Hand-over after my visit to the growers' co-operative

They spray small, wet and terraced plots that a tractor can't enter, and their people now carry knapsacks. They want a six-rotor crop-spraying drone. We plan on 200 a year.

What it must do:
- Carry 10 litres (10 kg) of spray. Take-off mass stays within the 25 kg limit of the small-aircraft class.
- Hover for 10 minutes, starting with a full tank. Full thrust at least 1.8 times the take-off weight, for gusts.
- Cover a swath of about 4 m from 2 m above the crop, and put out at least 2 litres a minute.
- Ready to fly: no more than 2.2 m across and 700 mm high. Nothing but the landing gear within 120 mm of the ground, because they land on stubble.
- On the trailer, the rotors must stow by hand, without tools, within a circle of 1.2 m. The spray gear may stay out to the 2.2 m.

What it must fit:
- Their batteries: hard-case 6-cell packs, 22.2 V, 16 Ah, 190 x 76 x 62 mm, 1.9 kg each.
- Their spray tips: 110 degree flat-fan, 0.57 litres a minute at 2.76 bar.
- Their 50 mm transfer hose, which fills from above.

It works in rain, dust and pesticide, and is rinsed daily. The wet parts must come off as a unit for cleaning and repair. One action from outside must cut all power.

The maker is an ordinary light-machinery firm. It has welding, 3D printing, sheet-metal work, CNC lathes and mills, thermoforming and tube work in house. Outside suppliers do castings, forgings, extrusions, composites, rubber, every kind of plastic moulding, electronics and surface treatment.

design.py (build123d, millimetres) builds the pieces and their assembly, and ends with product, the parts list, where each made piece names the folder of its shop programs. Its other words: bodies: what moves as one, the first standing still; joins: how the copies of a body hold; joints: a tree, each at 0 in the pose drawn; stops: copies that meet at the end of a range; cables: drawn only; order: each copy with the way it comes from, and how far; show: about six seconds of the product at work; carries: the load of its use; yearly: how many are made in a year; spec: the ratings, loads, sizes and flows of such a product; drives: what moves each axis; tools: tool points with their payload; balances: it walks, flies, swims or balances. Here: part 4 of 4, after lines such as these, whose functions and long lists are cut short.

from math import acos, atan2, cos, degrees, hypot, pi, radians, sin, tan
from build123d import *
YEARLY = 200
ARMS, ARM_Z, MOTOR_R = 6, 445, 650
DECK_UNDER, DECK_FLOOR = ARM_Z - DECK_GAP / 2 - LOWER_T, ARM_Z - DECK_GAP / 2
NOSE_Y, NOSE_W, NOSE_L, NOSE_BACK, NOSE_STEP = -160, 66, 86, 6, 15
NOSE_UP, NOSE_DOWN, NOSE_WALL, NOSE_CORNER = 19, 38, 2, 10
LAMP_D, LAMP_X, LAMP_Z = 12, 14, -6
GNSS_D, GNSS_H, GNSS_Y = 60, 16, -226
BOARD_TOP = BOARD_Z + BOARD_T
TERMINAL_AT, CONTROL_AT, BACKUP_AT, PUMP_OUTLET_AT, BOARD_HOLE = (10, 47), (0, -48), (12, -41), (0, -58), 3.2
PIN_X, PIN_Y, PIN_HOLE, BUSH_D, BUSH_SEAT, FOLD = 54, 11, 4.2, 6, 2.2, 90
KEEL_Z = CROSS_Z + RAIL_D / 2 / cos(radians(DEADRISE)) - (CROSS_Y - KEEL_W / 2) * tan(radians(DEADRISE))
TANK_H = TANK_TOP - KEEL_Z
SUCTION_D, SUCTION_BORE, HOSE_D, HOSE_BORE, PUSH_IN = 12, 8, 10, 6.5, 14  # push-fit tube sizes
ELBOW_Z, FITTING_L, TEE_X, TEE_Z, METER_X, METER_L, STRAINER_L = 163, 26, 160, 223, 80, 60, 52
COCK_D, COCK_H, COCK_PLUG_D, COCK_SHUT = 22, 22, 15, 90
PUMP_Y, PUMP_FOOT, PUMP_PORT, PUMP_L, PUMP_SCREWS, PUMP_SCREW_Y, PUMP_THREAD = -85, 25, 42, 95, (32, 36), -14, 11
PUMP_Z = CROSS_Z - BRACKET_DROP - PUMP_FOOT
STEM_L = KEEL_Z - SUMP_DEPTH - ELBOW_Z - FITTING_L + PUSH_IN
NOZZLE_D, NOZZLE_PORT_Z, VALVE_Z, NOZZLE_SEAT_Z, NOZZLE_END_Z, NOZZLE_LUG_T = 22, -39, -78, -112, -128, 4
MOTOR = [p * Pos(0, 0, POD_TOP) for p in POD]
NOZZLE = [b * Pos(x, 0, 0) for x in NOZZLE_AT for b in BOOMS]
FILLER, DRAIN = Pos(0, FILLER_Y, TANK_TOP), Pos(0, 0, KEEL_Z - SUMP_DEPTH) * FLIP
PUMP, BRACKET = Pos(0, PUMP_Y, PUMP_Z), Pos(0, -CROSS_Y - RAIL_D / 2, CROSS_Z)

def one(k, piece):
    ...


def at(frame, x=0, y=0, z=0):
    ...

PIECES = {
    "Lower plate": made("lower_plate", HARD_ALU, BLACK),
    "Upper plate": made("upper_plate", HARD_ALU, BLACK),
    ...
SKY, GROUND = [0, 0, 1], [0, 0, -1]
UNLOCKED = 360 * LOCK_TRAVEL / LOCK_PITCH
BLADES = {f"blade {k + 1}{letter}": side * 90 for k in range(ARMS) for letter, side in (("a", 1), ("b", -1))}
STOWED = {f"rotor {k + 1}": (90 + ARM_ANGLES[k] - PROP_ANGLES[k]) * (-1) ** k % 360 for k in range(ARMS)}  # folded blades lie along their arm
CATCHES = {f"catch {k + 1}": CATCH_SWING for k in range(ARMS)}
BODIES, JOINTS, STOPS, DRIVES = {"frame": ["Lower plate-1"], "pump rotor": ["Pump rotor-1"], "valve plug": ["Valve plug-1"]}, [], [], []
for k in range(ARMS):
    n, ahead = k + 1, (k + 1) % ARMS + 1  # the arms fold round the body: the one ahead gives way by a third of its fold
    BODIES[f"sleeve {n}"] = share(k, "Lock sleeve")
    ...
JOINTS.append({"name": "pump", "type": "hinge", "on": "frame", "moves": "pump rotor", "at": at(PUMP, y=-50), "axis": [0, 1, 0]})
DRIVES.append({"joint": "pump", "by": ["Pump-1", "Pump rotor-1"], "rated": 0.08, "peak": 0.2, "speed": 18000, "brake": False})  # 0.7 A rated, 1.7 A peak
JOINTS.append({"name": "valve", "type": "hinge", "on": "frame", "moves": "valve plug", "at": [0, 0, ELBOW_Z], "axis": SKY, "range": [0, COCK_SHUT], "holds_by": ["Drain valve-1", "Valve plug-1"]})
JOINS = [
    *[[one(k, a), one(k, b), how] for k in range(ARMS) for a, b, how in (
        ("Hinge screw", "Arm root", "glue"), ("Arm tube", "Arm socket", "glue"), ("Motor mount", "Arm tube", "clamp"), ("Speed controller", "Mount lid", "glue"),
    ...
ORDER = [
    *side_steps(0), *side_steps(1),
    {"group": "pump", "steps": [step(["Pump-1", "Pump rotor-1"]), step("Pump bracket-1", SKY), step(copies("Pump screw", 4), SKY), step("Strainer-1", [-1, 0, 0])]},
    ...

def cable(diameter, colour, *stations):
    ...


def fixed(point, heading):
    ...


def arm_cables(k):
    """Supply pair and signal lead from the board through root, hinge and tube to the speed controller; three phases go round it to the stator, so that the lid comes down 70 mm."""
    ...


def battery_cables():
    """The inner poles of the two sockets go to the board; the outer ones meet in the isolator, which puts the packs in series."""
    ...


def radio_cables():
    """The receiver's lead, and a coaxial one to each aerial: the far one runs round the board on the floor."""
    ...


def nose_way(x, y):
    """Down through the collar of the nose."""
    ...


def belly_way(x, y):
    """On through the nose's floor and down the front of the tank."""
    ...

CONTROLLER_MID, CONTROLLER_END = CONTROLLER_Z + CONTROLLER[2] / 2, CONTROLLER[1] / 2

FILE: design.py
CABLES = [
    *[c for k in range(ARMS) for c in arm_cables(k)], *battery_cables(), *radio_cables(),
    *[cable(diameter, colour, fixed((x + dx, -CONTROLLER_END, CONTROLLER_MID - 5), (0, -1, 0)), fixed((x + dx, y, BOARD_TOP + 6), GROUND))
      for diameter, colour, (x, y), dx in ((1.6, "red", CONTROL_AT, -9), (3, "grey", CONTROL_AT, 0), (1.6, "black", CONTROL_AT, 9), (1.2, "red", BACKUP_AT, -1), (1.2, "black", BACKUP_AT, 1))],
    cable(3, "grey", fixed((0, -CONTROLLER_END, CONTROLLER_MID), (0, -1, 0)), *nose_way(0, -3), fixed((0, -190, 398), (0, -1, 0)), fixed((0, GNSS_Y, DECK_UNDER + NOSE_UP), SKY)),
    *[cable(1.2, colour, fixed((s * 5 + d, -CONTROLLER_END, CONTROLLER_MID), (0, -1, 0)), *nose_way(s * 3, d - 1.5), fixed((s * LAMP_X + d, NOSE_Y - NOSE_L + 14, DECK_UNDER + LAMP_Z), (0, -1, 0)))
      for s in (1, -1) for colour, d in (("red", 0.7), ("black", -0.7))],
    *[cable(diameter, colour, fixed((PUMP_OUTLET_AT[0] + x, PUMP_OUTLET_AT[1], BOARD_TOP + 8), SKY), *belly_way(x, 1.5), fixed((x, PUMP_Y - PUMP_L - 14, PUMP_Z + 32), GROUND), fixed((x, PUMP_Y - PUMP_L, PUMP_Z + 10), (0, 1, 0)))
      for diameter, colour, x in ((1.2, "white", -2.5), (2, "black", 0), (2, "red", 2.5))],
    cable(2, "grey", fixed((18, -CONTROLLER_END, CONTROLLER_MID), (0, -1, 0)), *belly_way(0, -0.5), fixed((METER_X, PUMP_Y - 16, PUMP_Z), (0, 1, 0))),
]

LOCKS, FOLDS = ([f"{joint} {k + 1}" for k in range(ARMS)] for joint in ("lock", "fold"))
SHOW = [
    {"move": {**{rotor: 1800 + angle for rotor, angle in STOWED.items()}, "pump": 1440}, "seconds": 3, "steady": True},
    {"move": CATCHES, "seconds": 0.4},
    {"move": {**dict.fromkeys(LOCKS, UNLOCKED), **BLADES, "valve": COCK_SHUT}, "seconds": 0.8},
    {"move": dict.fromkeys(FOLDS, FOLD), "seconds": 1},
    {"move": dict.fromkeys(FOLDS, 0), "seconds": 1},
    {"move": dict.fromkeys([*LOCKS, *BLADES, "valve"], 0), "seconds": 0.8},
    {"move": dict.fromkeys(CATCHES, 0), "seconds": 0.4},
]

product = {
    "name": "Six-rotor crop spraying drone",
    "yearly": YEARLY,
    "pieces": PIECES,
    "bodies": BODIES,
    "joins": JOINS,
    "joints": JOINTS,
    "stops": STOPS,
    "drives": DRIVES,
    "tools": [{"on": "Tank-1", "at": [0, 0, KEEL_Z + TANK_H / 2], "payload_kg": 10}],
    "balances": True,
    "cables": CABLES,
    "order": ORDER,
    "show": SHOW,
    "carries": [{"on": ["Tank-1"], "newtons": 100}],
    "spec": {
        "grams": 15000,  # estimate: the class's 25 kg take-off limit less 10 kg of liquid
        "volts": 44.4, "watts": 3600, "run_hours": 0.17,
        "loads": [{"on": one(k, "Motor mount"), "newtons": 85, "way": SKY, "at": at(MOTOR[k])} for k in (0, 1)],
        "flows": [{"of": "water", "bar": 2.8, "in": at(PUMP, PUMP_PORT - PUSH_IN - 2), "out": at(n, z=NOZZLE_SEAT_Z - 6), "bore": 4} for n in NOZZLE]
        + [{"of": "water", "bar": 0.03, "in": at(DRAIN, z=STEM_L - 2), "out": at(PUMP, PUSH_IN + 2 - PUMP_PORT), "open": {"valve": 0}, "shut": {"valve": COCK_SHUT}, "bore": 6}],
    },
}
